Subject: New radio-controlled desert buggy

Hello,

Our dealers keep asking for a ready-to-run 1/10 scale desert buggy, electric, with the look of a full-size desert racer: open wheels, a slim shell and a rear wing. Buyers are hobby drivers on beaches, gravel and waste ground. We expect to sell 20,000 a year. It's a middle-priced car, so cost matters, but it mustn't feel like a toy.

It has to fit a shelf box 550 mm long and 330 mm wide inside, wheels on, and weigh no more than 2.4 kg with its pack. We want 30 km/h on hard, level ground, and a turn within a 2.5 m wide path at low speed. At rest it should clear the ground by 25 mm, and each wheel needs at least 35 mm of travel.

It'll be jumped and crashed. It should survive landing on its wheels from half a metre, and running head-on into a kerb at 5 km/h. Expect sand, grit and splashes; the radio receiver must stay dry. Head and tail lamps should work.

Owners change the pack without tools, and set ride height and front wheel alignment themselves. Broken parts must come off with ordinary hand tools.

Some units are shared with our trucks, so please take them as given:
- 7.4 V pack, 139 x 47 x 25 mm, 220 g
- brushless motor, 36 mm across and 52 mm long, 3.175 mm shaft, two M3 holes 25 mm apart, 3,300 rpm/V, on a 60 A speed control
- standard servo, 40 x 20 mm case, holes 48 x 10 mm, 0.9 N m at 6 V
- wheels on 12 mm hexes with M4 nuts

The maker is an ordinary model-car factory. Between its own shop and its suppliers it can get metal machined, cast, forged, pressed or laser cut, plastics and rubber moulded, formed or extruded, composites laid up, wire and strip worked, gears cut, and parts hardened and coated, besides catalogue hardware and electronics.

Regards,
Product manager

## Design

## What the jumps and kerbs ask for

I work with 2.08 kg: about 1,855 g of car and the 220 g pack.

- **Landing from 0.5 m:** 2.08 × 9.81 × (0.5 + 0.044) = 11.1 J. Stopped over 44 mm of wheel travel with a steadily rising force, it peaks at 2 × 11.1 / 0.044 = 505 N. I take 93 N on each front wheel and 159 N on each rear one, which makes about 205 N (with the front arms' 25° tilt) and 245 N in the shocks.
- **Kerb at 5 km/h:** ½ × 2.08 × 1.39² = 2.0 J into the nose.
- **Drive:** the motor gives 60 / (2π × 3,300) = 0.0029 N m per ampere, so 0.17 N m at 60 A.
- **Speed:** the motor spins at 3,300 × 7.4 = 24,400 rpm unloaded. To hold 30 km/h under load I gear for about 40.

## Choosing the layout

| Question | Chosen | Alternative | Why the alternative loses |
|---|---|---|---|
| Driven wheels | Rear | All four | Needs a second differential, a second gear case and two more driveshafts, whose joints must also take the steering lock; too much for a middle price |
| Rear suspension | Independent arms | Solid axle | Gears and differential would rise with the wheels, and hit them harder on every bump |
| Chassis | Moulded tub, 3 mm floor | Aluminium plate | 350 × 130 × 2.5 mm weighs 307 g before any wall, post or battery bay is screwed on |
| Shell | Formed sheet, 1 mm | Moulded ABS, 2 mm | About 1.75 times the mass, at the top of the car |
| Reduction | Two steps and an idler | One step | With a 16-tooth pinion it needs a 200-tooth gear, 120 mm across; the tyre is 109 mm |

The wheelbase is 322 mm. The nose kicks up by 25°, so that the front wheels move back as they rise over a stone.

## From 24,400 rpm to the tyres

A 16-tooth pinion drives a 77-tooth spur (module 0.6). Gears of 15, 21 and 39 teeth (module 0.7) follow: 77/16 × 39/15 = 12.5:1. On 109 mm tyres that is 40 km/h unloaded.

The idler doesn't change the ratio; it makes room. Without it the spur's axis would lie 18.9 mm from the differential's, and the spur, 23.7 mm in radius, would cut through the right outdrive. With it the distance is 33.6 mm, which leaves 4.4 mm beside the 11 mm outdrive.

A slipper clutch is there to protect the gears. Its spring presses with 91 N on two friction faces of 12 mm mean radius: 2 × 0.35 × 91 × 0.012 = 0.76 N m, if the friction is 0.35. The motor's peak at the spur is 0.174 × 77/16 = 0.84 N m, so at that friction the clutch gives first. From 0.38 up it wouldn't, so its nut must be set to a measured slip torque. The pads are eight-sided and keyed into the spur, so they slip on the metal hubs and not on the plastic gear.

## Letting the wheels rise without upsetting them

Each hub hangs on an 88 mm arm and a camber link of about 87 mm. Nearly equal and parallel, they keep camber within half a degree of 2° over the whole travel. The 86 mm driveshafts nearly match the arms, so their inner pins hardly slide in the outdrives.

The shocks have 12 mm bores and 3 mm shafts, with strokes of 21 mm in front and 29 mm behind. Upright, that gives about 45 mm of front wheel travel and 44 mm behind. The rear wheels stop after rising 25 mm, just before the motor guard, 27.6 mm up, would reach flat ground. Snap-on clips above the springs set the ride height. Turnbuckles with a right-hand and a left-hand thread change a link by 1 mm a turn, on the car.

## Steering that survives a kerb

The servo swings two bellcranks joined by a drag link. Between servo and horn sit three nested C-rings, which hold up to an estimated 0.35 N m and then open when a wheel is struck. Lugs on the steering blocks stop the inner wheel at 25°. The kingpins lean back 25° with the nose, so that is 22.9° on the ground: 322 / tan 22.9° = 762 mm to the inner kingpin, and a circle of about 2.2 m over the outer tyre.

## Keeping the nose on

The bumper's bar is 67 mm above its foot, and an oval brace ties the plate to the shock tower 34.5 mm above the foot. The oval can close by 13 mm, which lets the bar move about 25 mm. If the bumper takes all 2.0 J, the push peaks near 160 N at the bar and 310 N at the brace. A ribbed top plate stands behind the tower and carries this to four posts of the tub. Just above the brace, the bumper's plate (section modulus 40 mm³) would see 160 × 32.2 / 40 = 129 MPa, beyond even dry nylon's 80 or so; its edge ribs must be deeper.

## Sand, water and the pack

The receiver sits in a box moulded into the tub, under a ribbed lid and a silicone gasket with a slit for 14 leads. The pack lies in a ribbed bay under two hook-and-loop straps, which run in channels in the floor. The shell rests on four posts under four wire clips, and its tail lamps unplug.

With glue, a dead lamp would cost its owner a bumper or a shell, and a dead receiver the tub. So each lamp is pressed into a silicone holder, which snaps into a 4.4 mm hole from behind. Receiver, speed control and lamp plug sit on 1 mm foam tape. Under the first two it stops 4 mm short of each end, where a screwdriver can lift them.

## Materials and processes at 20,000 cars a year

| Pieces | Material | Process | What it asks of the shape |
|---|---|---|---|
| Tub, arms, towers, blocks, hubs, gear cases, top plate, receiver lid | PA6-GF30 | Injection moulding | Ribs in place of thick walls, draft, slides for cross holes |
| Bumper, brace, wing, wheels, gear cover, ball cups, shock caps | PA6 | Injection moulding | Draft; small snap undercuts; slides and threaded cores where needed |
| Spur, idler, bellcranks, pistons; differential case | Acetal; PA6 | Injection moulding | Even webs and rims |
| Shell | Polycarbonate | Vacuum forming, trimming, painting | One skin, no undercuts |
| Tyres; gaskets, lamp holders | Natural rubber; silicone | Compression moulding | Tyre thin enough to strip off its core |
| Tyre inserts | Foam | Moulding | Thick, plain section |
| Bevel gears, spider | 42CrMo4 | Metal injection moulding, hardening | Teeth open along the pull |
| Rear axles, outdrives, driveshafts | 42CrMo4 | Turning, milling or drilling, hardening | Room for cutters |
| Front axles, hinge pins, shock shafts, studs, turnbuckles | 23MnB4 | Cold heading; rolled threads | Short upsets |
| Shock bodies; pinion, top shaft | 6061; 7075 aluminium | Turning; hobbing for the gears; anodising | Run-out for the hob |
| Slipper hubs; pads | A380; phenolic compound | Die casting; compression moulding | Draft on the hub, flats on the pad |
| Motor plate; pin braces | 5052; DC01 steel | Stamping | Flat parts |
| Coil springs, saver rings, body clips | Spring steels | Coiling, strip forming, bending | Generous bends |

Bought: the shared units, receiver, sealed bearings (5 × 10 × 4 and 10 × 15 × 4 mm), O-rings, dowels, E-clips, screws, nuts, foam tape, lamps and resistors.

## Order of assembly

1. Build and close the differential, then the gearbox; add motor plate, motor, pinion, clutch and cover.
2. Fill the shocks. Build the front end on its bulkhead.
3. Fit bellcranks, front end and top plate to the tub, then steering and bumper.
4. Fit the rear tower, slide the gearbox in from behind and screw both to the tub. Add the rear arms and hubs, with the shocks after them.
5. Fit the electronics, wheels and shell.

## Check against the brief

| Target | Verdict |
|---|---|
| 550 × 330 mm box | Met: 483 × 285 mm, over bumper, wing and axle ends |
| 2.4 kg with pack | Met: about 2.08 kg |
| 30 km/h | To be tested; geared for 40 km/h unloaded |
| Turn in 2.5 m | Met at low speed: about 2.2 m |
| 25 mm clearance | Met at the designed ride height: 27.6 mm under the motor guard; the springs' sag is to be tested, and one more clip lifts the rear by about 3 mm |
| 35 mm wheel travel | Met: 44 mm at the rear, the smaller |
| 0.5 m landing | To be tested; the front tower is estimated at 85 MPa, against about 110 for damp glass-filled nylon |
| Kerb at 5 km/h | Open: the bumper's plate must be stiffened, then tested; the oval brace may stay bent, and then needs a longer loop |
| Dry receiver | To be tested; servo and speed control rely on their own cases |
| Sand, grit, splashes | To be tested; gears are cased and bearings sealed, but pivots and outdrives run open |
| Lamps | Met: two white, two red |
| Pack change without tools | Met: clips, straps and plugs |
| Ride height and alignment | Ride height met: clips. Alignment open: turnbuckles set it, but the steering pivots need closer bores to hold it |
| Repair with hand tools | Met for screwed parts, for the tyres, which are glued but replaced with their wheels, for the lamps in their push-in holders, and for lamp plug, receiver and speed control on foam tape; the tape's hold in a crash is to be tested |
| Shared units, hexes, M4 nuts | Met |
| Ready to run | Open: transmitter and charger must still be chosen |
| 20,000 a year, middle price | Processes suit the volume; not costed, so tools and pieces must be priced before release |

Trade-offs I accept, save the first two, which stay open:
- Moulded steering pivots need clearance, and nearly 4° of play may remain at the wheels. That blurs the alignment owners set, so the pivots need closer bores.
- When the clutch slips, the teeth of the acetal idler and the nylon differential case carry 760 / 5.25 = 145 N. Loaded at the tip, that is 145 / (8 × 0.7 × 0.33) = 78 MPa in the idler (Lewis), above acetal's 65 or so, and 66 MPa in the case, above damp nylon's 45 or so. Both need wider, coarser or metal teeth. The clutch must never be locked.
- At the servo's full torque the saver rings reach an estimated 1,050 MPa.
- The front tower is likely to break first, at drops near 0.65 m.
- The rear wheels have no toe-in, and the differential's gears no thrust washers.

design.py (build123d, millimetres) builds the pieces and their assembly, and ends with product, the parts list, where each made piece names the folder of its shop programs. Its other words: bodies: what moves as one, the first standing still; joins: how the copies of a body hold; joints: a tree, each at 0 in the pose drawn; stops: copies that meet at the end of a range; loops: pins that close a linkage; couples: gears, screws, belts and cables; rolls: how it runs on the floor; springs: their two ends; cables: drawn only; order: each copy with the way it comes from, and how far; show: about six seconds of the product at work; along: threaded on before the wire is fixed; yearly: how many are made in a year; spec: the ratings, loads, sizes and flows of such a product. Part 1 of 3:

FILE: design.py
"""1/10 scale rear-drive desert buggy. The nose points to -y, and +x is the car's left."""
from functools import cache
from math import acos, atan2, cos, degrees, dist, hypot, pi, radians, sin, tan
from types import SimpleNamespace

from build123d import *

WHEELBASE, CAMBER, KICK = 322, 2, 25
DRAFT, PILOT, M3, CLEAR, BOSS = 1, 2.5, 3, 3.2, 7.5  # screws form their own thread in the pilots; studs go in tapped holes
BORE_DRAFT = 0.55
PIN_PRESS, PIN_SLIP = 1.97, 2.05  # holes for 2 mm dowels
SIDES = (1, -1)
CUT = Mode.SUBTRACT

# Wheels; places along an axle count outward from the outer hinge pin
TYRE_R, CARCASS_R, TYRE_W, TREADS, SPOKES = 54.5, 52.5, 45, 36, 12
OUTER_SEAT, INNER_SEAT, BEAD, HEX = 28, 38, 21, 12  # 2.2 / 3.0 inch bead seats, 12 mm wheel hex
BEARING_AT, TYRE_AT, DRIVE_PIN_AT, HEX_END, NUT_AT, AXLE_END = (8.5, 17), 13, 23, 27.5, 30.5, 38
BEARING_W, SMALL_BEARING, LARGE_BEARING = 4, (5, 10), (10, 15)  # MR105 and 6700

# Suspension; each end has a frame in the plane of its hinge pins
PIN_X, ARM_L, ARM_T, ARM_IN, ARM_OUT, LUG_IN, LUG_OUT, PLAY = 17, 88, 7, 19, 14.5, 10, 7, 0.2
BASE_T, TOWER_T, WALL_T, WALL_H, BRACE_T, BRACE_W, TOWER_SCREW = 4, 4, 3.5, 15, 1.5, 7.7, (7, 11)
RAMP_SCREW, TIE = (14.2, 1), (7, 30)  # where the top plate holds the front bulkhead, and where tub, rear tower and gearbox are tied
PAD_X, LAND = 10.5, 2.5  # the level pads on a tower, from its middle
TOWER_RIB, RIB_W, RIB_H = [(21, 11.5), (17.2, 34), (17.2, 69.5), (21.5, 73.5)], 3, 4  # behind each leg of the front tower, up to its shock boss
BALL_D, STUD_H, STUD_L, CUP_L, CUP_THREAD, TURNBUCKLE_L = 5.5, 6.5, 6, 25, 17, 62
BUSH_D, BUSH_FLANGE, EYE_T, EYE_HOLE = 4.5, 0.8, 4.2, 4.65
BUSH_L, EYE_ROOM = EYE_T + 2 * PLAY + BUSH_FLANGE, EYE_T / 2 + PLAY
KINGPIN_X, KNUCKLE_H, CASTER_W, STEER_ARM, LOCK = 14.75, 12, 8.4, (-5.5, 16, 3), 25
WHEEL_Z = TYRE_R - (TYRE_AT - 1) * sin(radians(CAMBER))
FRONT = SimpleNamespace(
    up=10, tower_y=-8, wall=1, link_in=(19, -16.5, 24), link_out=(0, 0, 24), eye=(40, 5), top=(23, 75), cheek=17.5,
    barrel=30, shaft=46, wire=1.2, coils=6.5, free=54, base=(-18.5, 18.5), screws=(-14.5, 5.5, 14.5),
    outline=[(12, 0), (12, 6), (23, 9.5), (23, 18), (20, 30), (20, 56), (28, 72), (27, 80), (6, 80), (3, 77)],
    windows=[[(10, 19), (14, 31)], [(14, 46), (13, 62)]])
REAR = SimpleNamespace(
    up=17, tower_y=-25, wall=-1, link_in=(20, -17, 37.5), link_out=(1, 3, 37.5), eye=(61, -20.5), top=(46, 87),
    barrel=36, shaft=54, wire=1.1, coils=6.5, free=72, base=(-34, 19), screws=(-15, 15),
    outline=[(12, 0), (12, 6), (24, 20), (24, 42), (36, 70), (37, 79.5), (50, 85), (50, 92), (34, 92), (18, 84)],
    windows=[[(12, 37), (23, 70)]])
FRONT.frame = Pos(0, 0, WHEEL_Z) * Rot(-KICK, 0, 0) * Pos(0, 0, -FRONT.up)
REAR.frame = Pos(0, WHEELBASE, WHEEL_Z - REAR.up)

# Shocks; depths count down from the top eye, heights up from the lower eye
# Each is filled with 350 cSt silicone oil to 3 mm under its rim; the air under the cap takes up the entering shaft
SHOCK_BORE, SHOCK_OD, SHOCK_TOP, FLANGE_AT, PRELOAD_T, SEAT_AT, NOSE_L = 12, 14.4, 9.5, 16, 2, 21, 7.5
CAP_THREAD, NOSE_THREAD, NOSE_PITCH, NOSE_PILOT, SEAL_D, SEAL_L, SEAL_CAP_T = 15, 10, 0.75, 1.2, 5.6, 3.6, 2.3
PIN_R, SHAFT_TIP, EYE_TOP, CUP_SEAT, CUP_TOP, SPRING_OD = 1.49, 9.5, 17.5, 16.8, 20, 18.5
PISTON_T, HEAD_T, CLIP_T, GROOVE_D, GROOVE_W = 2.5, 1.2, 0.6, 2.3, 0.7  # DIN 6799 2.3 clips

# Tub and steering
FLOOR, FLOOR_T, NOSE_T, NOSE_W, TONGUE_X, SKID_END = WHEEL_Z - REAR.up - BASE_T, 3, 2.5, 19, 17.4, 1
TUB = [(22, 22), (37, 34), (50, 58), (66, 118), (66, 245), (15, 288)]
TUB_TOP = [(20, 3), (33, 8), (50, 28), (110, 28), (130, 22), (245, 22), (280, 39), (290, 39)]
TRANSOM_W, TRANSOM_T = 24, 4.5  # the thick middle of the tub's rear wall
CRANK, CRANK_Z, CRANK_H, CRANK_FRONT, CRANK_REAR, CRANK_T, POST_D, WALL_POST = (22, 42), 44, 14, 19, 16, 6, 7, (34, 47)
SERVO, SERVO_AT, SERVO_SHAFT_X, SERVO_LUG, SERVO_HOLES = (40, 36, 20), (-4, 80), -14, 8, (24, 5)  # standard servo: holes 48 x 10
HORN_L, DRAG_STUD_X, PLATE_T = 16.5, 12, 2.5
SERVO_SWING = -17.5, 17.3  # its end points lie where the steering blocks meet their stops
SERVO_Z, POST_TOP = FLOOR + SERVO[2] / 2 + 0.4, CRANK_Z + CRANK_H / 2 + PLAY
PACK, PACK_Y, STRAP_Y, STRAP_W, STRAP_T, STRAP_SUNK = (47, 139, 25), 197, (157, 237), 16, 1.2, 1.5
ESC, RECEIVER, BOX, BAY_X, LID_SCREW_Y = (30, 38, 24), (20, 32, 13), (30, 44, 20), 45, 25
TAPE_T, TAPE_SHORT = 1, 8  # foam tape; it leaves the ends of receiver and speed control free for a screwdriver
LID_T, LID_RIB, LID_GAP, LEAD_D, LEADS, LEAD_Y, LEAD_SLOT, LEAD_SLIT = 2, 10, 1.2, 1, 14, -12, (19, 5), 0.75
LID_Z = FLOOR + BOX[2] + LID_GAP
LID_TOP = LID_Z + LID_T + LID_RIB

# Gearbox; its z is the car's x, and its origin the differential's centre
SPUR_MODULE, PINION, SPUR = 0.6, 16, 77
MODULE, TOP_GEAR, IDLER, DIFF_GEAR, FACE, LEAN = 0.7, 15, 21, 39, 8, 30
BACKLASH = 0.06
BEVEL_MODULE, SUN, PLANET, SPIDER_D, SUN_FACE, SUN_BACK, SUN_HUB, PLANET_BACK = 0.8, 20, 10, 2.5, 3.1, 5.6, 7.6, 9.4
SUN_WASHER = 2.7, 6, 0.5  # ISO 7089, sunk in the sun gear's face and clamped on the outdrive's end
DIFF_R, DIFF_IN, DIFF_OUT, DIFF_SCREW_R, GASKET_T, FLATS = 12.7, 5.7, 8.2, 10.5, 1, 4
DIFF_RIM, GASKET_R, COVER_R = DIFF_IN - 0.75 * GASKET_T, 12, 13.9  # the gasket is squeezed by a quarter
SEAT_IN, SEAT_OUT, CASE_W, FOOT_X, MOTOR_PLATE_T = 8.5, 12.5, 14, 7, 3
DISC_AT, DISC_D, DISC_T, PAD_T, WEB_T, SLIPPER_SPRING, SHAFT_END = 20, 30, 2, 1.5, 3, 11.5, 50
PAD_BORE, PAD_SIDES, SLIPPER_COIL, SLIPPER_FREE, JOURNAL_R = 18, 8, (11, 1.6), 15, 2.49
MOTOR, MOTOR_SHAFT, MOTOR_HOLES, PINION_AT, SET_SCREW_AT = (36, 52), 3.175, 25, (16.5, 22, 29), 19.3  # 540 motor face
DRIVESHAFT_L, JOINT_AT, BELL_D, JOINT_BALL, BARREL_D, OUTDRIVE_END, SLOT = 86, 2, 12, 8.6, 5, 24.5, 2.1
BARREL_R, BARREL_L = BARREL_D / 2 - 0.06, 6.6  # the play leaves room for what hardening moves
DIFF_UP = REAR.up * cos(radians(CAMBER)) + JOINT_AT * sin(radians(CAMBER))  # the driveshafts lie level at ride height
GEARBOX = REAR.frame * Pos(0, 0, DIFF_UP) * Location(Plane.YZ)

# Bumper and shell
BUMPER_FOOT, BUMPER_LEAN, BUMPER_L, BUMPER_T, TUBE_D, TUBE_KNEE, TUBE_END = (-28, 49), 30, 77, 2.5, 5.9, 21, (36, 11)
OVAL_Z, OVAL_Y, OVAL, OVAL_FRONT, LAMP_X, LAMP_Z, LAMP_Y = 83.5, -22, (22, 10), -42, 7, 101.5, -54.5
FRONT.mount = SimpleNamespace(x=26, y=0, bar=112, seat=135.55, clip=138)
REAR.mount = SimpleNamespace(x=56, y=320, bar=114, seat=135.7, clip=138)
POST_PIN, CLIP_WIRE, SKIN = 5.4, 1.2, 1
TAIL = Plane((0, 402, 136), x_dir=(1, 0, 0), z_dir=(0, 16, 1))  # the shell's rear panel
TAIL_LAMP, LAMP_HOLE, LAMP_PLUG, LAMP_PLUG_AT = (28, 16), 4.4, (8, 12, 4), (-40, 240)  # its lamps unplug when the shell comes off
LAMP_SEAT, LAMP_WALL = 1.85, 1.1  # from a lamp's base to the wall that its holder grips, and the wall's thickness
TAIL_SEATS = [Location(TAIL) * Pos(s * TAIL_LAMP[0], TAIL_LAMP[1]) for s in SIDES]
CLIP_PATH = [(22, 135, 4), (0, 135, 4), (0, -90, 2.5), (2.2, -47, 2.5), (0, 94, 3.4), (0, -60, 2.5), (3, 0, 0)]  # feed, bend, radius
HULL = [  # y, sill x, belt x and z, edge x and z, crown z
    (-64, 23.4, 19, 112, 14, 116, 117), (-39, 41, 35, 124.5, 26, 131, 132.5), (-14, 55, 47, 128.5, 37, 135, 137),
    (18, 67, 57.5, 129, 48, 136, 137.5), (50, 74, 67.5, 125.5, 59, 133.5, 134.5), (82, 81.5, 77, 118, 71, 130, 131.5),
    (120, 85.7, 81.5, 108, 76, 127, 129), (170, 86.5, 82.5, 105, 77, 124, 127), (225, 85.2, 81, 108, 75.5, 124, 127),
    (275, 82.5, 78, 116, 70, 132, 134), (325, 77.8, 73, 123, 63, 137, 138), (370, 72.4, 67.5, 125, 57, 137, 138),
    (410, 66, 61, 122, 52, 135, 136)]
CAB = [  # z, front y, points down the side, and the shares of the skin that lie sideways and upward
    (118, 64, [(73, 73), (75, 170), (71, 270), (46, 385)], 1, 0), (166, 95, [(64.5, 105), (65.5, 170), (59, 250), (43, 275)], 1, 0.2),
    (171.5, 101, [(61.5, 111), (62.5, 170), (56, 243), (41, 260)], 0.65, 0.8), (175, 116, [(48, 126), (53, 170), (48, 232), (36, 245)], 0, 1)]
FRONT_ARCH = [(-62.5, 117), (-53, 105), (37, 86, 74), (56, 34, 85)]  # y, z, and the radius of the arc that ends there
REAR_ARCH = [(264, 34), (277, 79.5), (306, 101, 30), (392, 101), (420, 116)]
SCOOP = [(104, 31, 23, 185), (150, 30, 22, 186), (190, 27, 20, 181.5), (228, 23, 17, 173)]  # y, foot x, top x, top z
BULGE = [(-36, 9, 4, 131), (-20, 14, 8, 138.5), (15, 19, 12, 140.5), (50, 23, 16, 137), (84, 25, 18, 132.5)]
PEDESTAL, PEDESTAL_T, WING_Z, WING_W, WING_T = (48, 368), 1.15, 147.1, 140, 1.6
WING = [(358, WING_Z), (380, WING_Z), (392, 151), (403, 156), (412, 164)]
END_PLATE = [(357, 157), (370, 138), (411, 140), (414, 166.5)]


def at(frame, *point):
    return (frame * Pos(*point)).position


def way(frame, *direction):
    return at(frame, *direction) - frame.position


def aim(origin, z_dir, x_dir=None):
    return Location(Plane(origin, x_dir=x_dir, z_dir=z_dir))


def polar(r, angle):
    return Vector(r * cos(radians(angle)), r * sin(radians(angle)))


def both(half):
    """A symmetric outline from its +x half."""
    return [*half, *[(-x, y) for x, y in half[::-1] if x]]


def peg(a, b, d, draft=0):
    """A round from a to b, narrowing toward b by the draft."""
    length, plane = (Vector(b) - a).length, Plane(a, z_dir=Vector(b) - a)
    return Solid.make_cone(d / 2, d / 2 - length * tan(radians(draft)), length, plane) if draft else Solid.make_cylinder(d / 2, length, plane)


def rods(*pegs):
    add([peg(*p) for p in pegs])


def holes(*pegs):
    add([peg(*p) for p in pegs], mode=CUT)


def rod(*sizes):
    rods(sizes)


def hole(*sizes):
    holes(sizes)


def countersunk(places, depth, d=CLEAR, head=6.8):
    """Holes for countersunk screws whose heads lie at the places."""
    holes(*[(p.position, at(p, 0, 0, (d - head) / 2), head, 45) for p in places], *[(p.position, at(p, 0, 0, -depth), d) for p in places])


def turned(points, mode=Mode.ADD):
    """Revolves an outline of (radius, z) about Z."""
    with BuildSketch(Plane.XZ) as half:
        Polygon(*points, align=None)
    revolve(half.sketch, Axis.Z, mode=mode)


def slab(points, amount, plane=Plane.XY, radius=0, **options):
    """Extrudes an outline with rounded corners from the plane."""
    with BuildSketch(plane) as outline:
        Polygon(*points, align=None)
        if radius:
            fillet(outline.vertices(), radius)
    extrude(outline.sketch, amount, dir=plane.z_dir, **options)


def bar(a, b, width, amount, plane=Plane.XY, **options):
    """Extrudes a round-ended bar from a to b."""
    middle = (Vector(a) + b) / 2
    with BuildSketch(plane) as outline:
        SlotCenterPoint(middle, b, width)
    extrude(outline.sketch, amount, **options)


def across(y):
    """The x-z plane at y; it extrudes toward -y."""
    return Plane.XZ.offset(-y)


# Wheels
def make_tyre():
    w = TYRE_W / 2
    centre_block = [(2.4, 5.3), (9.2, 1.4), (9.2, -0.2), (5, 2.1), (4.5, 1.1), (9.8, -2), (9.8, -5), (7.4, -4.8), (0.9, -0.4), (0.9, 2.6)]
    shoulder = lambda tip: [(tip, 3.3), (w + 2, 3.3), (w + 2, -3.3), (tip + 3, -3.3), (tip + 1.6, -0.6), (tip + 4.6, -0.6), (tip + 4.6, 0.6), (tip + 1, 0.6)]
    with BuildPart() as tread:
        with BuildSketch(Plane.XZ):
            with BuildLine():
                ThreePointArc((52, -19.5), (TYRE_R, 0), (52, 19.5))
                Polyline((52, 19.5), (50, 21.8), (45.5, 22.2), (45.5, 20.6), (48.5, 19))
                ThreePointArc((48.5, 19), (CARCASS_R - 1, 0), (48.5, -19))
                Polyline((48.5, -19), (45.5, -20.6), (45.5, -22.2), (50, -21.8), (52, -19.5))
            make_face()
        revolve(axis=Axis.Z)
    blocks, pitch = [], 360 / TREADS
    for outline, phase in ((centre_block, 0.3), (centre_block, 1.3), (shoulder(11), 0.8), (shoulder(12.5), 1.8)):
        with BuildPart() as block:
            slab(outline, 15, Plane((42, 0, 0), x_dir=(0, 0, 1), z_dir=(1, 0, 0)))
            add(tread.part, mode=Mode.INTERSECT)
        blocks += [Rot(flip, 0, 0) * Rot(0, 0, (k + phase) * pitch) * block.part for k in (-2, 0) for flip in (0, 180)]
    with BuildPart() as sector:
        with BuildSketch(Plane.XZ.rotated((0, 0, -3 * pitch))):
            with BuildLine():
                Polyline((31, 18.8), (OUTER_SEAT, 18), (OUTER_SEAT, BEAD), (30, BEAD), (30.5, 21.8))
                ThreePointArc((30.5, 21.8), (39, w + 0.2), (49.6, 20.2))
                ThreePointArc((49.6, 20.2), (CARCASS_R, 0), (49.6, -20.2))
                ThreePointArc((49.6, -20.2), (45, -21.8), (40.5, -22.2))
                Polyline((40.5, -22.2), (40, -BEAD), (INNER_SEAT, -BEAD), (INNER_SEAT, -18.5), (42, -20), (47.8, -18.6))
                ThreePointArc((47.8, -18.6), (CARCASS_R - 2, 0), (47.8, 18.6))
                ThreePointArc((47.8, 18.6), (39, w - 1.8), (31, 18.8))
            make_face()
            Polygon((CARCASS_R - 1, -0.5), (TYRE_R - 0.5, -0.3), (TYRE_R - 0.5, 0.3), (CARCASS_R - 1, 0.5), align=None)  # mould seam
        revolve(axis=Axis.Z, revolution_arc=6 * pitch)
        add(blocks)
        slab([(0, 0), polar(70, -pitch), polar(70, pitch)], TYRE_W, both=True, mode=Mode.INTERSECT)
    skin = [face for face in sector.faces() if abs(abs(degrees(atan2(face.center().Y, face.center().X))) - pitch) > 1e-3]
    return Part([Solid(Shell([Rot(0, 0, k * pitch) * face for k in range(0, TREADS, 2) for face in skin]))])


def make_insert():
    with BuildPart() as foam:
        turned([(INNER_SEAT + 0.1, -17), (47.9, -17), (CARCASS_R - 2.3, 0), (47.9, 17), (INNER_SEAT + 0.6, 17)])
    return foam.part


def make_wheel():
    seat, face = HEX_END - TYRE_AT, NUT_AT - TYRE_AT
    with BuildSketch() as window:
        Polygon((9, 0), (24.3, -4.7), (24.3, 4.7), align=None)
        fillet(window.vertices().sort_by(Axis.X)[0], 1.1)
        fillet(window.vertices().group_by(Axis.X)[-1], 2.6)
    with BuildPart() as wheel:
        turned([(2.1, 9), (2.1, face), (8.6, face), (9, 20.4), (10.2, 20.4), (10.8, 19.6), (24.8, 21.2), (25.4, 22.5), (29.2, 22.5), (29.8, 22), (29.8, BEAD),
                (OUTER_SEAT, BEAD), (OUTER_SEAT, 12), (INNER_SEAT, -6), (INNER_SEAT, -BEAD), (39.8, -BEAD), (39.8, -22.5), (36.4, -22.5), (36, -6.5),
                (26.2, 11.4), (26, 18.3), (9.6, 16.7), (9.2, 9)])
        with BuildSketch(Plane.XY.offset(seat)):
            RegularPolygon(HEX / 2 + 0.05, 6, major_radius=False)
        extrude(amount=-6, taper=-0.6, mode=CUT)
        with BuildSketch(Plane.XY.offset(19)), PolarLocations(17.6, SPOKES // 2, 180 / SPOKES):  # ribs behind every second spoke
            Rectangle(18, 1.6)
        extrude(amount=-6, taper=DRAFT)
        with Locations((0, 0, face + 0.9)), PolarLocations(6.9, 6):  # mock lug nuts
            Cylinder(1, 1.8)
        with BuildSketch(Plane.XY.offset(15)), PolarLocations(0, SPOKES):
            add(window.sketch)
        extrude(amount=8, mode=CUT)
        with Locations((0, 0, 22.5)), PolarLocations(27.5, 2 * SPOKES):  # mock bead-lock bolts
            Cylinder(0.8, 1.2, mode=CUT)
    return wheel.part


HEX_SLOT, HEX_AT = (10.4, SLOT, 4.5), BEARING_AT[1] + BEARING_W + 0.6


def make_wheel_hex():
    """The wheel nut clamps it on the bearings' inner rings; its slot only drives."""
    nose = BEARING_AT[1] + BEARING_W
    with BuildPart() as part:
        with BuildSketch(Plane.XY.offset(HEX_END)):
            RegularPolygon(HEX / 2 - 0.05, 6, major_radius=False)
        extrude(amount=HEX_AT - HEX_END, taper=-0.6)
        rod((0, 0, nose), (0, 0, nose + 1), 6.9)
        hole((0, 0, nose), (0, 0, HEX_END), 5.1)
        with Locations((0, 0, DRIVE_PIN_AT - 1)):
            Box(*HEX_SLOT, mode=CUT)
    return part.part


SPACER = 5.1, 6.9, BEARING_AT[1] - BEARING_AT[0] - BEARING_W


def make_bearing_spacer():
    return make_ring(*SPACER)


AXLE = [(JOURNAL_R, BEARING_AT[0]), (JOURNAL_R, HEX_END - 1), (2, HEX_END - 0.4), (2, AXLE_END - 0.4), (1.6, AXLE_END), (0, AXLE_END)]  # M4 end


def make_front_axle():
    with BuildPart() as axle:
        turned([(0, 6.5), (3.1, 6.5), (3.45, 6.9), (3.45, BEARING_AT[0]), *AXLE])
        hole((-3, 0, DRIVE_PIN_AT), (3, 0, DRIVE_PIN_AT), PIN_SLIP)
    return axle.part


def make_rear_axle():
    with BuildPart() as axle:
        turned([(0, 6.5), (4.5, 6.5), (4.5, -1.5), (BELL_D / 2, -1.5), (BELL_D / 2, 8), (3.45, 8), (3.45, BEARING_AT[0]), *AXLE])
        for z, d in ((JOINT_AT, PIN_PRESS), (DRIVE_PIN_AT, PIN_SLIP)):
            hole((-7, 0, z), (7, 0, z), d)
    return axle.part

# Suspension
def make_arm(end):
    """The front shock stands between two cheeks, the rear one on the arm's leading edge."""
    (x, y), half, ends, front = end.eye, ARM_T / 2, ((0, ARM_IN, LUG_IN), (ARM_L, ARM_OUT, LUG_OUT)), end is FRONT
    inner, outer, seat, root = 9.5, ARM_L - 11, y - end.wall * EYE_ROOM, y - end.wall * 15
    edge = lambda u: ARM_IN + (ARM_OUT - ARM_IN) * u / ARM_L - 3.8
    swell = [] if front else [(x + 6, seat + 0.4)]
    with BuildPart() as arm:
        slab([(2, -ARM_IN), *swell, (ARM_L - 2, -ARM_OUT), (ARM_L - 2, ARM_OUT), (2, ARM_IN)], half, both=True, taper=3)
        slab([(inner, -edge(inner)), (outer, -edge(outer)), (outer, edge(outer)), (inner, edge(inner))], half, both=True, taper=-3, mode=CUT)
        for a, b in (((inner, edge(inner)), (x - 7, -edge(x) - 1)), ((x, -end.wall * (edge(x) + 1)), (x, root)), ((x + 1, -edge(x) - 1), (outer + 1, edge(outer)))):
            bar(a, b, 2.4, half - 1, both=True)
        rods(*[((u, -reach, 0), (u, reach, 0), ARM_T + 0.2) for u, reach, _ in ends], ((x, root, 0), (x, seat, 0), ARM_T + 0.2))
        if front:
            rod((x, seat + BUSH_L, 0), (x, end.cheek, 0), ARM_T + 0.2)
            hole((x, y, 0), (x, end.cheek, 0), CLEAR)
        for u, _, lug in ends:
            slab([(u + a, b * (lug + PLAY)) for a, b in both([(6.5, -1), (6.5, 1)])], ARM_T, both=True, mode=CUT)
        holes(*[((u, -reach, 0), (u, reach, 0), 3.1) for u, reach, _ in ends], ((x, y, 0), (x, y - end.wall * 13.5, 0), PILOT),
              *[((u, s * v, -half), (u, s * v, half), 3.2) for u, v in ((6.2, 14.6), (ARM_L - 6.8, 11)) for s in SIDES])
    return arm.part


def stud_holes(stud):
    """Both ends of each stud hole; a stud off the middle has a hole for either side of the car."""
    x, y, z = stud
    return [((x, v, z - STUD_H), (x, v, z - STUD_H - STUD_L - 1)) for v in sorted({y, -y})]


def hinge_lug(stud):
    """The lug on the outer hinge pin, and the post for the camber link's stud."""
    posts = stud_holes(stud)
    rods(*[((0, 0, 0), (0, s * LUG_OUT, 0), BOSS + 0.3, DRAFT) for s in SIDES], *[(*post, BOSS) for post in posts])
    holes(((0, -LUG_OUT, 0), (0, LUG_OUT, 0), 3.1), *[(*post, M3) for post in posts], *[(a, Vector(b) - (0, 0, 0.8), PILOT) for a, b in posts])


def bearing_barrel(place):
    """Seats for the two wheel bearings."""
    ends = at(place, BEARING_AT[0], 0, 0), at(place, BEARING_AT[1] + BEARING_W, 0, 0)
    rod(*ends, 14.5)
    holes((*ends, 8.4), *[(at(place, x, 0, 0), at(place, x + BEARING_W, 0, 0), SMALL_BEARING[1] - 0.05) for x in BEARING_AT])


def make_caster_block():
    low, high, jaw = FRONT.up - KNUCKLE_H - PLAY, FRONT.up + KNUCKLE_H + PLAY, (0.1, EYE_T - 0.1)
    under, over = [low - z for z in jaw], [high + z for z in jaw]
    with BuildPart() as block:
        slab([(-2.5, 0), (2, 0), (2, 15), (-2.5, 15)], 2.5, across(0), both=True)
        slab([(0.5, -3.2), (6, under[1]), (KINGPIN_X, under[1]), (KINGPIN_X, under[0]), (7.5, under[0]), (4.8, 1), (4.8, 12), (7.9, 17.6), (10, 19), (10, over[0]), (KINGPIN_X, over[0]),
              (KINGPIN_X, over[1]), (7.5, over[1]), (5.7, 24), (5.7, 22), (3.3, 19), (3.3, 17), (0.5, 16)], CASTER_W / 2, across(0), both=True, taper=BORE_DRAFT)
        for z in (low - EYE_T, high):
            rod((KINGPIN_X, 0, z), (KINGPIN_X, 0, z + EYE_T), 9)
            hole((KINGPIN_X, 0, z), (KINGPIN_X, 0, z + EYE_T), EYE_HOLE)
        hinge_lug(FRONT.link_out)
    return block.part


def make_steering_block():
    x, y, z = STEER_ARM
    with BuildPart() as block:
        bar((0, 5), (x, y), 5, 2.2, both=True)
        stop = [(-13.5, CASTER_W / 2), (-7.5, CASTER_W / 2), (-7.5, 9.5), (-13.5, 9.5)]  # it meets the caster block's side at full lock
        slab(stop, 2.1, Plane.XY.rotated((0, 0, -LOCK)), both=True)
        rod((x, y, -z), (x, y, z), BOSS)
        for s in SIDES:
            rod((0, 0, 0), (0, 0, s * KNUCKLE_H), BOSS + 0.4, DRAFT)
        bearing_barrel(Pos(-KINGPIN_X, 0, 0))
        hole((0, 0, -KNUCKLE_H), (0, 0, KNUCKLE_H), PILOT)
        hole((x, y, -z), (x, y, z), M3)
    return block.part


def make_rear_hub():
    """The stud stands in the rearward hole, so that the camber link passes well behind the spring."""
    x, y, z = REAR.link_out
    seat, bell = z - STUD_H, BELL_D / 2 + 1
    with BuildPart() as hub:
        slab([(0, -3.5), (6, -2), (19, REAR.up - 6), (19, REAR.up + 6), (7, seat), (0, seat), (0, REAR.up + bell), (BEARING_AT[0], REAR.up + bell),
              (BEARING_AT[0], REAR.up - bell), (0, REAR.up - bell - 3)], 2.6, across(0), both=True)
        bar((x, -y), (x, y), BOSS, -STUD_L - 1, Plane.XY.offset(seat))
        bearing_barrel(Pos(0, 0, REAR.up))
        hinge_lug(REAR.link_out)
    return hub.part


def make_bulkhead(end):
    wall_y, (x, z) = end.tower_y + end.wall * (TOWER_T + WALL_T) / 2, TOWER_SCREW
    lugs = [((s * PIN_X, -LUG_IN, 0), (s * PIN_X, LUG_IN, 0)) for s in SIDES]
    feet = [Vector(s * FOOT_X, y) for s in SIDES for y in end.screws]
    with BuildPart() as bulkhead:
        slab(both([(PIN_X, -LUG_IN), (PIN_X, LUG_IN)]), 1 - BASE_T)
        slab(both([(12, end.base[0]), (12, end.base[1])]), -BASE_T, taper=DRAFT)
        slab(both([(11.5, wall_y - WALL_T / 2), (11.5, wall_y + WALL_T / 2)]), WALL_H, taper=0.55)
        for s in SIDES * (end is FRONT):  # cheeks and posts under the top plate
            post = Vector(s * RAMP_SCREW[0], RAMP_SCREW[1])
            bar((s * 11.7, wall_y - 0.3), (s * 11.7, 9), 2.6, WALL_H, taper=0.55)
            rod(post, post + (0, 0, WALL_H), BOSS, DRAFT)
            hole(post + (0, 0, WALL_H), post + (0, 0, 3.5), PILOT + 0.1, BORE_DRAFT)
        rods(*[(*lug, BOSS) for lug in lugs], *[(p, p + (0, 0, 4), BOSS, DRAFT) for p in feet if end is FRONT])
        holes(*[(*lug, 3.1) for lug in lugs], *[((s * x, wall_y - 2, z), (s * x, wall_y + 2, z), CLEAR) for s in SIDES],
              *[(p - (0, 0, BASE_T), p + (0, 0, 4), PILOT if end is FRONT else CLEAR) for p in feet])
    return bulkhead.part


def pad(end, z):
    """A level frame in the middle of the tower, at the height z."""
    foot, up = at(end.frame, 0, end.tower_y, 0), way(end.frame, 0, 0, 1)
    return Pos(foot + up * (z - foot.Z) / up.Z)


def tower_pads(end):
    return [end.frame.inverse() * pad(end, z) * Pos(PAD_X, 0, 0) for z in [end.mount.bar, *[OVAL_Z] * (end is FRONT)]]


def make_tower(end):
    y, (link_x, link_y, link_z), (top_x, top_z), (x, z) = end.tower_y, end.link_in, end.top, TOWER_SCREW
    shock_y, seat = end.eye[1] - EYE_ROOM, link_z - STUD_H
    pads = tower_pads(end)
    with BuildPart() as tower:
        slab(both(end.outline), TOWER_T / 2, across(y), 2, both=True)
        for window in end.windows:
            slab(both(window), TOWER_T, across(y), 2.5, both=True, mode=CUT)
        if end is FRONT:  # vee brace and raised edge
            bar((0, 43), (14.5, 61), 3.2, TOWER_T / 2 - 0.3, across(y), both=True)
            for a, b in (((18.8, 31), (18.8, 56.3)), ((18.8, 56.3), (26.4, 71.6))):
                bar(a, b, 2, TOWER_T / 2 + 1.6, across(y))
            for a, b in zip(TOWER_RIB, TOWER_RIB[1:]):
                bar(a, b, RIB_W, -RIB_H, across(y + TOWER_T / 2), taper=DRAFT)
        else:  # shock boss, and the spacer that reaches the tub's rear wall
            rods(((top_x, y, top_z), (top_x, shock_y - 11, top_z), BOSS, DRAFT), ((TIE[0], y, TIE[1]), (TIE[0], y - 10, TIE[1]), BOSS, DRAFT))
            split(bisect_by=Plane((0, TUB[-1][1] - WHEELBASE, -BASE_T), z_dir=(0, 1, tan(radians(DRAFT)))))
            hole((TIE[0], y + TOWER_T, TIE[1]), (TIE[0], y - 10, TIE[1]), CLEAR + 0.25, BORE_DRAFT)
        for place in pads:  # level seats for body mount and bumper brace
            ends = place.position - (0, 6, 0), place.position + (0, 6, 0)
            hole(*ends, 9.6)
            add(peg(*ends, 9.6) & peg(at(place, 0, -LAND, 0), at(place, 0, LAND, 0), 20))
        with BuildSketch(across(y)), Locations((link_x, seat - STUD_L / 2)):
            RectangleRounded(BOSS, STUD_L, 1)
        extrude(amount=y - link_y + end.wall * BOSS / 2, taper=0.6)
        rods(((top_x, y, top_z), (top_x, shock_y, top_z), 7.6 + (shock_y - y) / 30, DRAFT), ((x, y, z), (x, y - end.wall * 6, z), BOSS, DRAFT))
        holes(((top_x, shock_y, top_z), (top_x, shock_y - 11, top_z), PILOT + 0.1, BORE_DRAFT), ((link_x, link_y, seat), (link_x, link_y, seat - STUD_L), M3),
              ((x, y - 6, z), (x, y + 6, z), PILOT), *[(at(place, 0, -6, 0), at(place, 0, 6, 0), CLEAR) for place in pads])
        split(bisect_by=Plane.YZ)
        mirror(about=Plane.YZ)
    return tower.part


def make_pin_brace():
    with BuildPart() as brace:
        with BuildSketch():
            SlotCenterToCenter(2 * PIN_X, BRACE_W)
            with GridLocations(2 * PIN_X, 0, 2, 1):
                Circle(1.55, mode=CUT)
        extrude(amount=BRACE_T)
    return brace.part


INNER_GRIP, OUTER_GRIP = 2 * ARM_IN + BRACE_T + PLAY, 2 * ARM_OUT + PLAY


def pin_outline(grip):
    r, g = PIN_R, -grip - GROOVE_W
    return [(0, HEAD_T), (2.1, HEAD_T), (2.5, HEAD_T - 0.4), (2.5, 0), (r, 0), (r, -grip), (GROOVE_D / 2, -grip), (GROOVE_D / 2, g), (r, g)]


def make_hinge_pin(grip):
    with BuildPart() as pin:
        turned([*pin_outline(grip), (PIN_R, -grip - 2), (0, -grip - 2)])
    return pin.part


def make_bush():
    with BuildPart() as bush:
        turned([(1.55, 0), (3.2, 0), (3.2, -BUSH_FLANGE), (BUSH_D / 2, -BUSH_FLANGE), (BUSH_D / 2, -BUSH_L), (1.55, -BUSH_L)])
    return bush.part


NECK_R, NECK_X, STUD_FLANGE, STUD_TOP, STUD_KEY = 1.5, 2.8, 2.85, 2.3, 2
NECK = Vector(NECK_X, -((BALL_D / 2 + NECK_R) ** 2 - NECK_X ** 2) ** 0.5)  # the centre of the neck's hollow
STUD_ARCS = [Vector((BALL_D ** 2 / 4 - STUD_TOP ** 2) ** 0.5, STUD_TOP), NECK.normalized() * BALL_D / 2, NECK - (0, NECK_R)]


def make_ball_stud():
    top, waist, foot = STUD_ARCS
    tip = -STUD_H - STUD_L
    with BuildPart() as stud:
        with BuildSketch(Plane.XZ):
            with BuildLine():
                ThreePointArc(top, (BALL_D / 2, 0), waist)
                ThreePointArc(waist, NECK - (NECK_R, 0), foot)
                Polyline(foot, (STUD_FLANGE, foot.Y), (STUD_FLANGE, -STUD_H), (M3 / 2, -STUD_H), (M3 / 2, tip), (0, tip), (0, STUD_TOP), top)
            make_face()
        revolve(axis=Axis.Z)
        with BuildSketch(Plane.XY.offset(STUD_TOP)):
            RegularPolygon(STUD_KEY / 2, 6, major_radius=False)
        extrude(amount=-STUD_KEY, mode=CUT)
    return stud.part


def socket():
    with BuildPart() as head:
        turned([(0, -3), (4.2, -3), (4.4, 0), (4.2, 2.6), (2.8, 4.2), (0, 4.2)])
    return head.part


def socket_room():
    """The hollow that snaps over a ball from above."""
    with BuildPart() as room:
        Sphere(BALL_D / 2 + 0.05)
        turned([(0, 0), (2.6, 0), (2.6, -1.1), (3.6, -3), (3.6, -4), (0, -4)])
    return room.part


def make_ball_cup(left=False):
    with BuildPart() as cup:
        add(socket())
        rod((CUP_L, 0, 0), (3, 0, 0), 6.4, 1.5)
        add(socket_room(), mode=CUT)
        if left:  # a groove marks the left-hand thread
            add(Pos(CUP_L - 3, 0, 0) * Rot(0, 90, 0) * make_ring(5.7, 8, 1), mode=CUT)
        hole((CUP_L, 0, 0), (CUP_L - CUP_THREAD, 0, 0), M3)
        hole((CUP_L, 0, 0), (CUP_L - CUP_THREAD - 2, 0, 0), PILOT)
    return cup.part


SQUARE, PLAIN_TO, MARK_D, MARK_AT = (3.5, 3.5, 5), 15, 2.7, (13, 13.8)


def make_turnbuckle():
    """M3 right-hand at -z and M3 left-hand at +z: one turn sets its link by 1 mm."""
    with BuildPart() as part:
        Cylinder(M3 / 2, TURNBUCKLE_L)
        chamfer(part.edges().filter_by(GeomType.CIRCLE), 0.4)
        Box(*SQUARE)
        turned([(MARK_D / 2, MARK_AT[0]), (M3, MARK_AT[0]), (M3, MARK_AT[1]), (MARK_D / 2, MARK_AT[1])], CUT)  # marks the left-hand end
    return part.part


# Shocks
def shock_nose(end):
    return SHOCK_TOP + end.barrel + NOSE_L


def shock_outline(end):
    """The body's outside, from its top down."""
    floor, nose, r = -SHOCK_TOP - end.barrel, -shock_nose(end), SHOCK_OD / 2
    return [(CAP_THREAD / 2 - 0.6, -SHOCK_TOP), (CAP_THREAD / 2, -SHOCK_TOP - 0.6), (CAP_THREAD / 2, 2 - FLANGE_AT), (6.8, 2 - FLANGE_AT), (6.8, -FLANGE_AT),
            (8.8, -FLANGE_AT), (8.8, -FLANGE_AT - 1), (r, -FLANGE_AT - 1), (r, floor + 8), (r - 0.3, floor + 7.5), (r - 0.3, floor + 6), (r, floor + 5.5), (r, floor + 2),
            (r - 0.3, floor + 1.5), (r - 0.3, floor - 1), (r - 1.3, floor - 2), (4.4, floor - 2), (4.4, floor - 3.5), (NOSE_THREAD / 2, floor - 3.5),
            (NOSE_THREAD / 2, nose + NOSE_PILOT + 0.4), (4.5, nose + NOSE_PILOT - 0.1), (4.5, nose)]


def make_shock_body(end):
    floor, nose = -SHOCK_TOP - end.barrel, -shock_nose(end)
    with BuildPart() as body:
        turned([*shock_outline(end), (SEAL_D / 2, nose), (SEAL_D / 2, nose + SEAL_L), (1.55, nose + SEAL_L), (1.55, floor), (SHOCK_BORE / 2, floor), (SHOCK_BORE / 2, -SHOCK_TOP)])
    return body.part


def eye(toward):
    """A pivot eye on a neck along z."""
    with BuildSketch(across(0)) as outline:
        Circle(4.2)
        Polygon((-3.4, 0), (3.4, 0), (2.6, toward), (-2.6, toward), align=None)
    extrude(outline.sketch, EYE_T / 2, both=True)
    hole((0, -3, 0), (0, 3, 0), EYE_HOLE)


def make_shock_cap():
    r = CAP_THREAD / 2
    with BuildPart() as cap:
        turned([(0, -4.6), (8.6, -5.6), (9.6, -6.6), (9.6, -FLANGE_AT), (8, -FLANGE_AT), (8, 1.9 - FLANGE_AT), (r, 1.9 - FLANGE_AT), (r, 0.4 - SHOCK_TOP), (r - 0.5, 0.4 - SHOCK_TOP), (r - 0.5, -7.4), (0, -7.4)])
        eye(-6)
    return cap.part


def make_seal_cap():
    r, core, start = NOSE_THREAD / 2, 4.6, SEAL_CAP_T + NOSE_PILOT
    with BuildPart() as cap:
        turned([(1.6, 0), (5.2, 0), (6.4, 1.4), (6.6, 4.6), (6.6, 7.6), (r, 7.6), (r, start), (core, start), (core, SEAL_CAP_T), (1.6, SEAL_CAP_T)])
        with Locations((0, 0, 6.1)), PolarLocations(6.8, 30):
            Box(0.7, 0.7, 3, rotation=(0, 0, 45), mode=CUT)  # grip
    return cap.part


def make_preload_clip():
    """It snaps round the barrel above the collar; more or fewer clips set the ride height."""
    r, jaw = SHOCK_OD / 2, SHOCK_OD / 2 - 0.8
    with BuildPart() as clip:
        with BuildSketch():
            Circle(9.8)
            SlotCenterPoint((5, 0), (10.5, 0), 5)
            Circle(r + 0.05, mode=CUT)
            Polygon((0, jaw), (-3.8, jaw), (-10, r + 2.5), (-10, -r - 2.5), (-3.8, -jaw), (0, -jaw), align=None, mode=CUT)
            with Locations((10.5, 0)):
                Circle(0.9, mode=CUT)
        extrude(amount=PRELOAD_T)
    return clip.part


def make_spring_collar():
    top, r = -FLANGE_AT - 1 - PRELOAD_T, SHOCK_OD / 2 + 0.1
    with BuildPart() as collar:
        turned([(r, top), (10, top), (10, -SEAT_AT), (8, -SEAT_AT), (8, -SEAT_AT - 1.2), (r + 0.05, -SEAT_AT - 1.2)])
    return collar.part


def make_spring_cup():
    with BuildPart() as cup:
        turned([(1.6, CUP_TOP), (4.4, CUP_TOP), (4.8, 15.6), (6.6, 16.4), (6.8, 18.6), (7.9, 18.6), (7.9, CUP_SEAT), (10.2, CUP_SEAT), (10.2, 15.4), (8.6, 14.8), (5.2, 12.6), (4.6, 9.5),
                (3.55, 9.5), (3.4, EYE_TOP), (1.6, EYE_TOP)])
    return cup.part


def make_shock_eye():
    with BuildPart() as part:
        turned([(0, 4), (2, 4), (3.3, 6.5), (3.3, EYE_TOP), (0, EYE_TOP)])
        eye(6)
        hole((0, 0, EYE_TOP), (0, 0, SHAFT_TIP - 0.5), M3)
        hole((0, 0, EYE_TOP), (0, 0, SHAFT_TIP - 2.5), PILOT)
    return part.part


def make_shock_shaft(end):
    tip = HEAD_T - end.shaft
    with BuildPart() as shaft:
        turned([*pin_outline(PISTON_T), (PIN_R, tip + 0.4), (1.1, tip), (0, tip)])
    return shaft.part


def make_piston():
    with BuildPart() as piston:
        Cylinder(SHOCK_BORE / 2 - 0.1, PISTON_T, align=(Align.CENTER, Align.CENTER, Align.MAX))
        Hole(1.55)
        with PolarLocations(4.2, 2):
            Hole(0.7)
    return piston.part


def shock_length(end, lift=0):
    return dist(polar(end.eye[0], lift) + (PIN_X, 0), Vector(end.top))


def make_coil(outer, wire, length):
    with BuildPart() as coil:
        turned([(outer / 2 - wire, 0), (outer / 2, 0), (outer / 2, length), (outer / 2 - wire, length)])
    return coil.part


def make_shock_spring(end):
    return make_coil(SPRING_OD, end.wire, shock_length(end) - SEAT_AT - CUP_SEAT)


# Steering
def make_bellcrank():
    with BuildPart() as crank:
        bar((0, -CRANK_FRONT), (0, CRANK_REAR), 5.5, 2, both=True)
        for s in SIDES:
            rod((0, 0, 0), (0, 0, s * CRANK_H / 2), 11.5, DRAFT)
        for y, d in ((-CRANK_FRONT, M3), (CRANK_REAR, PILOT)):
            rod((0, y, -CRANK_T / 2), (0, y, CRANK_T / 2), BOSS)
            hole((0, y, -CRANK_T / 2), (0, y, CRANK_T / 2), d)
        hole((0, 0, -CRANK_H / 2), (0, 0, CRANK_H / 2), POST_D + 0.15, 0.6)
    return crank.part


DRAG_Z, DRAG_Y = CRANK_Z + CRANK_T / 2 + PLAY + EYE_T / 2, CRANK[1] + CRANK_REAR
DRAG_UP = SERVO_Z + HORN_L - DRAG_Z


def make_drag_link():
    x = DRAG_STUD_X
    with BuildPart() as link:
        bar((-CRANK[0], 0), (CRANK[0], 0), 8.5, EYE_T / 2, both=True)
        slab([(x + u, y) for u, y in both([(2.5, 0), (2.5, STUD_H + STUD_L - 0.1)])], EYE_T / 2, both=True)
        slab([(x + u, y) for u, y in both([(3.7, STUD_H - 0.1), (3.7, STUD_H + STUD_L)])], DRAG_UP + 3.6, taper=BORE_DRAFT)
        hole((x, 0, DRAG_UP), (x, STUD_H + STUD_L, DRAG_UP), M3)
        with GridLocations(2 * CRANK[0], 0, 2, 1):
            Hole(EYE_HOLE / 2)
    return link.part


def make_servo_link():
    length = DRAG_STUD_X - SERVO_SHAFT_X
    with BuildPart() as link:
        rod((3, 0, 0), (length - 3, 0, 0), 4)
        with Locations((0, 0), (length, 0)):
            add(socket())
            add(socket_room(), mode=CUT)
    return link.part


POSTS = [(s * x, y) for x, y in (CRANK, WALL_POST) for s in SIDES]
RAMP_SCREWS = [FRONT.frame * Pos(s * RAMP_SCREW[0], RAMP_SCREW[1], WALL_H + PLATE_T) for s in SIDES]
PLATE_PLAN = [(18, -5), (18, 8), (13, 14.5), (8.5, 18), (8.5, 29), (35, 39.5), (40, 48), (37, 51)]

def make_top_plate():
    """It ties the front bulkhead to the tub's posts, and its spine backs the tower behind the bumper brace."""
    tower, end, top = FRONT.tower_y + TOWER_T / 2, PLATE_PLAN[-1][1], POST_TOP + PLATE_T
    ramp = [nose_line(tower, WALL_H + t) for t in (0, PLATE_T)]
    under, deck = [(end + 1, POST_TOP), kink(ramp[0], POST_TOP), ramp[0]], Plane.XY.offset(POST_TOP)
    with BuildPart() as plate:
        slab(both([(1.8, -5), (1.8, end + 1)]), 40, deck, taper=BORE_DRAFT)
        slab([*under, nose_line(tower, 42), nose_line(tower + 3, 42), (end - 2, top)], 2, Plane.YZ, both=True, mode=Mode.INTERSECT)
        slab([*under, ramp[1], kink(ramp[1], top), (end + 1, top)], 45, Plane.YZ, both=True)
        slab(both(PLATE_PLAN), 40, deck, 2, mode=Mode.INTERSECT)
        holes(*[((x, y, POST_TOP), (x, y, top), CLEAR) for x, y in POSTS], *[(p.position, at(p, 0, 0, -PLATE_T), CLEAR) for p in RAMP_SCREWS])
    return plate.part


# The saver's z runs forward from the servo's face, and its y up
SAVER_L = SERVO_AT[1] - DRAG_Y - STUD_H
SAVER_R, SAVER_FLANGE, SAVER_T, SAVER_RING = 7, 9.4, 0.6, (1.9, 12.4)
SAVER_RADII = [SAVER_R + 0.1 + k * (SAVER_T + 0.03) for k in range(3)]
SAVER_LUG, SAVER_GAP, SAVER_FREE = 15, 14.7, 13  # half angles of lug and gap; free, each ring is wound so much further
SAVER_SPLIT = sum(SAVER_RING) / 2


def saver_lug(z0, z1):
    slab([polar(r, -s * SAVER_LUG - 90) for s in SIDES for r in (SAVER_R - 1, SAVER_FLANGE - 0.1)[::s]], z1 - z0, Plane.XY.offset(z0), taper=0.55)


def spline(root, z0, z1, **options):
    """A standard servo's 25-tooth output spline."""
    slab([polar(root + 0.2 * (k % 2), k * 360 / 50) for k in range(50)], z1 - z0, Plane.XY.offset(z0), **options)


def make_saver_hub():
    with BuildPart() as hub:
        turned([(3.1, 0.4), (SAVER_FLANGE, 0.4), (SAVER_FLANGE, SAVER_RING[0] - 0.1), (SAVER_R, SAVER_RING[0] - 0.1), (SAVER_R - 0.1, SAVER_SPLIT), (3.4, SAVER_SPLIT),
                (3.3, SAVER_L + 0.1), (1.6, SAVER_L + 0.1), (1.6, 2.1), (3.05, 2.1)])
        spline(2.77, 2, 5, mode=CUT)
        saver_lug(SAVER_RING[0] - 0.1, SAVER_SPLIT)
    return hub.part


def make_saver_arm():
    back = SAVER_RING[1] + 0.1
    with BuildPart() as arm:
        with BuildSketch(Plane.XY.offset(back)):
            Circle(SAVER_FLANGE)
            SlotCenterPoint((0, HORN_L / 2), (0, HORN_L), BOSS)
        extrude(amount=SAVER_L - back)
        rods(((0, HORN_L, back), (0, HORN_L, SAVER_L - STUD_L), BOSS), ((0, 0, back), (0, 0, SAVER_SPLIT + 0.1), 2 * SAVER_R, DRAFT))
        saver_lug(back, SAVER_SPLIT + 0.1)
        holes(((0, 0, SAVER_SPLIT), (0, 0, SAVER_L), 7, BORE_DRAFT), ((0, HORN_L, 0), (0, HORN_L, SAVER_L), M3))
    return arm.part


def make_saver_spring(r):
    """One of three nested C-rings, whose ends press the lugs of hub and arm into line up to 0.35 N m."""
    with BuildPart() as ring:
        with BuildSketch(Plane.XZ.rotated((0, 0, SAVER_GAP - 90))):
            Polygon((r, SAVER_RING[0]), (r + SAVER_T, SAVER_RING[0]), (r + SAVER_T, SAVER_RING[1]), (r, SAVER_RING[1]), align=None)
        revolve(axis=Axis.Z, revolution_arc=360 - 2 * SAVER_GAP)
    return ring.part


MOUNT_POST_Y = 13


def make_servo_mount():
    lugs = [SERVO_Z - FLOOR + s * SERVO_HOLES[1] for s in SIDES]
    with BuildPart() as mount:
        slab([(0, 0), (MOUNT_POST_Y, 0), (MOUNT_POST_Y, 7), (7, lugs[0]), (0, lugs[0])], 1.5, Plane.YZ, both=True)
        rods(*[((0, 0, z), (0, 8, z), BOSS) for z in lugs], ((0, MOUNT_POST_Y, 0), (0, MOUNT_POST_Y, 8), BOSS))
        holes(*[((0, 0, z), (0, 8, z), PILOT) for z in lugs], ((0, MOUNT_POST_Y, 0), (0, MOUNT_POST_Y, 8), PILOT))
    return mount.part


# Gears
def flank(teeth, module, backlash, pressure=20, shift=0.0):
    """(radius, half the tooth's angle) of an involute, from root to tip."""
    pitch, alpha = teeth * module / 2, radians(pressure)
    base, involute = pitch * cos(alpha), lambda a: tan(a) - a
    radii = [pitch + module * (k + shift) for k in (-1.25, -0.35, 0.3, 1)]
    half = (pi / 2 + 2 * shift * tan(alpha) - backlash / module) / teeth + involute(alpha)
    return [(r, degrees(half - involute(acos(min(base / r, 1))))) for r in radii]


def teeth(count, z0, z1, bore=0, module=MODULE):
    side = flank(count, module, BACKLASH)
    tooth = [(r, -a) for r, a in side] + side[::-1]
    outline = Wire.make_polygon([polar(r, a + k * 360 / count) for k in range(count) for r, a in tooth])
    extrude(Pos(0, 0, z0) * Face(outline, [Wire.make_circle(bore / 2)] if bore else []), z1 - z0, dir=(0, 0, 1), clean=False)


def bevel_gaps(count, mate, shift):
    """Cuts straight bevel teeth that run to the origin; a gap lies on +x."""
    angle = atan2(count, mate)
    virtual, cone = count / cos(angle), BEVEL_MODULE * hypot(count, mate) / 2
    side = [polar(r, 180 / virtual - a) - (virtual * BEVEL_MODULE / 2, 0) for r, a in flank(virtual, BEVEL_MODULE, 0.1, 25, shift)]
    side[-1] += (side[-1] - side[-2]) * 0.3
    gap = [at(Rot(0, degrees(angle), 0), p.X, s * p.Y, cone) for s in SIDES for p in side[::s]]
    inner, outer = [p * 0.4 for p in gap], [p * 1.4 for p in gap]
    walls = [(inner[k - 1], inner[k], outer[k], outer[k - 1]) for k in range(len(gap))]
    with PolarLocations(0, count):
        add(Solid(Shell([Face(Wire.make_polygon(corners)) for corners in (inner, outer, *walls)])), mode=CUT)


def cut_flats(z0, z1):
    with Locations((0, 0, (z0 + z1) / 2)), GridLocations(0, FLATS + 2, 1, 2):
        Box(8, 2, z1 - z0, mode=CUT)


def keyed_hole(depth, draft=0):
    """The hole for a 5 mm shaft with two flats."""
    with BuildSketch() as outline:
        Circle(2.54)
        Rectangle(6, FLATS + 0.1, mode=Mode.INTERSECT)
    extrude(outline.sketch, depth, taper=-draft, mode=CUT)


def make_sun_gear():
    with BuildPart() as gear:
        turned([(0, SUN_FACE), (4.9, SUN_FACE), (5.5, 2.35), (7.6, 3.25), (7.65, SUN_BACK), (3.7, SUN_BACK), (3.7, SUN_HUB), (0, SUN_HUB)])
        keyed_hole(SUN_HUB)
        hole((0, 0, SUN_FACE), (0, 0, OUTDRIVE.end + 0.05), SUN_WASHER[1] + 0.3)
        bevel_gaps(SUN, PLANET, -0.25)
    return gear.part


def make_planet_gear():
    with BuildPart() as gear:
        turned([(SPIDER_D / 2 + 0.05, 5.7), (3.5, 5.7), (4.65, 7.6), (4.7, PLANET_BACK), (SPIDER_D / 2 + 0.05, PLANET_BACK)])
        bevel_gaps(PLANET, SUN, 0.25)
    return gear.part


def make_spider():
    with BuildPart() as cross:
        for angle in (0, 90):
            rod(polar(-11.1, angle), polar(11.1, angle), SPIDER_D)
        Cylinder(3, SPIDER_D + 0.3)
    return cross.part


DIFF_SCREWS = [polar(DIFF_SCREW_R, 45 + 90 * k) for k in range(4)]


def diff_end(s, rim):
    """A side wall of the differential, with its journal and seal seat."""
    turned([(r, s * z) for r, z in [(3.8, DIFF_IN), *rim, (5.9, DIFF_OUT), (5.9, SEAT_IN - 0.1), (5, SEAT_IN - 0.1), (5, SEAT_OUT), (2.55, SEAT_OUT), (2.55, 9.6), (3.8, 9.6)]])


def diff_room(draft):
    """Cuts the room for suns and planets, and the slots for the spider."""
    with BuildSketch(Plane.XY.offset(-DIFF_IN)) as room:
        Circle(8.45)
        with PolarLocations(0, 2, angular_range=180):
            Rectangle(2 * PLANET_BACK + 0.1, 10)
    extrude(room.sketch, 2 * DIFF_IN, taper=-draft, mode=CUT)
    with BuildSketch(Plane.XY.offset(-SPIDER_D / 2)) as slots, PolarLocations(0, 2, angular_range=180):
        Rectangle(22.4, SPIDER_D + 0.05)
    extrude(slots.sketch, DIFF_OUT, taper=-draft, mode=CUT)


def make_diff_case():
    with BuildPart() as case:
        turned([(0, -DIFF_IN), (DIFF_R, -DIFF_IN), (DIFF_R + 0.05, -FACE / 2), (DIFF_R, FACE / 2), (DIFF_R - 0.1, DIFF_RIM), (0, DIFF_RIM)])
        diff_room(0.6)
        diff_end(-1, [(DIFF_R, DIFF_IN), (DIFF_R, DIFF_OUT)])
        holes(*[(p + (0, 0, DIFF_RIM), p + (0, 0, -3), 1.7, BORE_DRAFT) for p in DIFF_SCREWS])
        teeth(DIFF_GEAR, -FACE / 2, FACE / 2, 2 * DIFF_R - 1)
    return case.part


def make_diff_cover():
    """Its lip centres it on the case, and the step inside the lip seats on the case's rim."""
    lip = FACE / 2 + 0.3
    with BuildPart() as cover:
        diff_end(1, [(GASKET_R + 0.05, DIFF_IN), (GASKET_R + 0.05, DIFF_RIM), (DIFF_R - 0.08, DIFF_RIM), (DIFF_R, lip), (COVER_R, lip), (COVER_R, DIFF_OUT)])
        fingers = [polar(10.4, 90 * k) for k in range(4)]  # they hold the spider down
        rods(*[(p + (0, 0, DIFF_IN), p + (0, 0, SPIDER_D / 2 + 0.05), 1.5, DRAFT) for p in fingers])
        countersunk([Pos(p + (0, 0, DIFF_OUT)) for p in DIFF_SCREWS], DIFF_OUT - DIFF_IN, 2.1, 3.9)
    return cover.part


def make_diff_gasket():
    with BuildPart() as gasket:
        rod((0, 0, DIFF_IN - GASKET_T), (0, 0, DIFF_IN), 2 * GASKET_R)
        diff_room(0)
        with Locations(*DIFF_SCREWS):
            Hole(1.05)
    return gasket.part
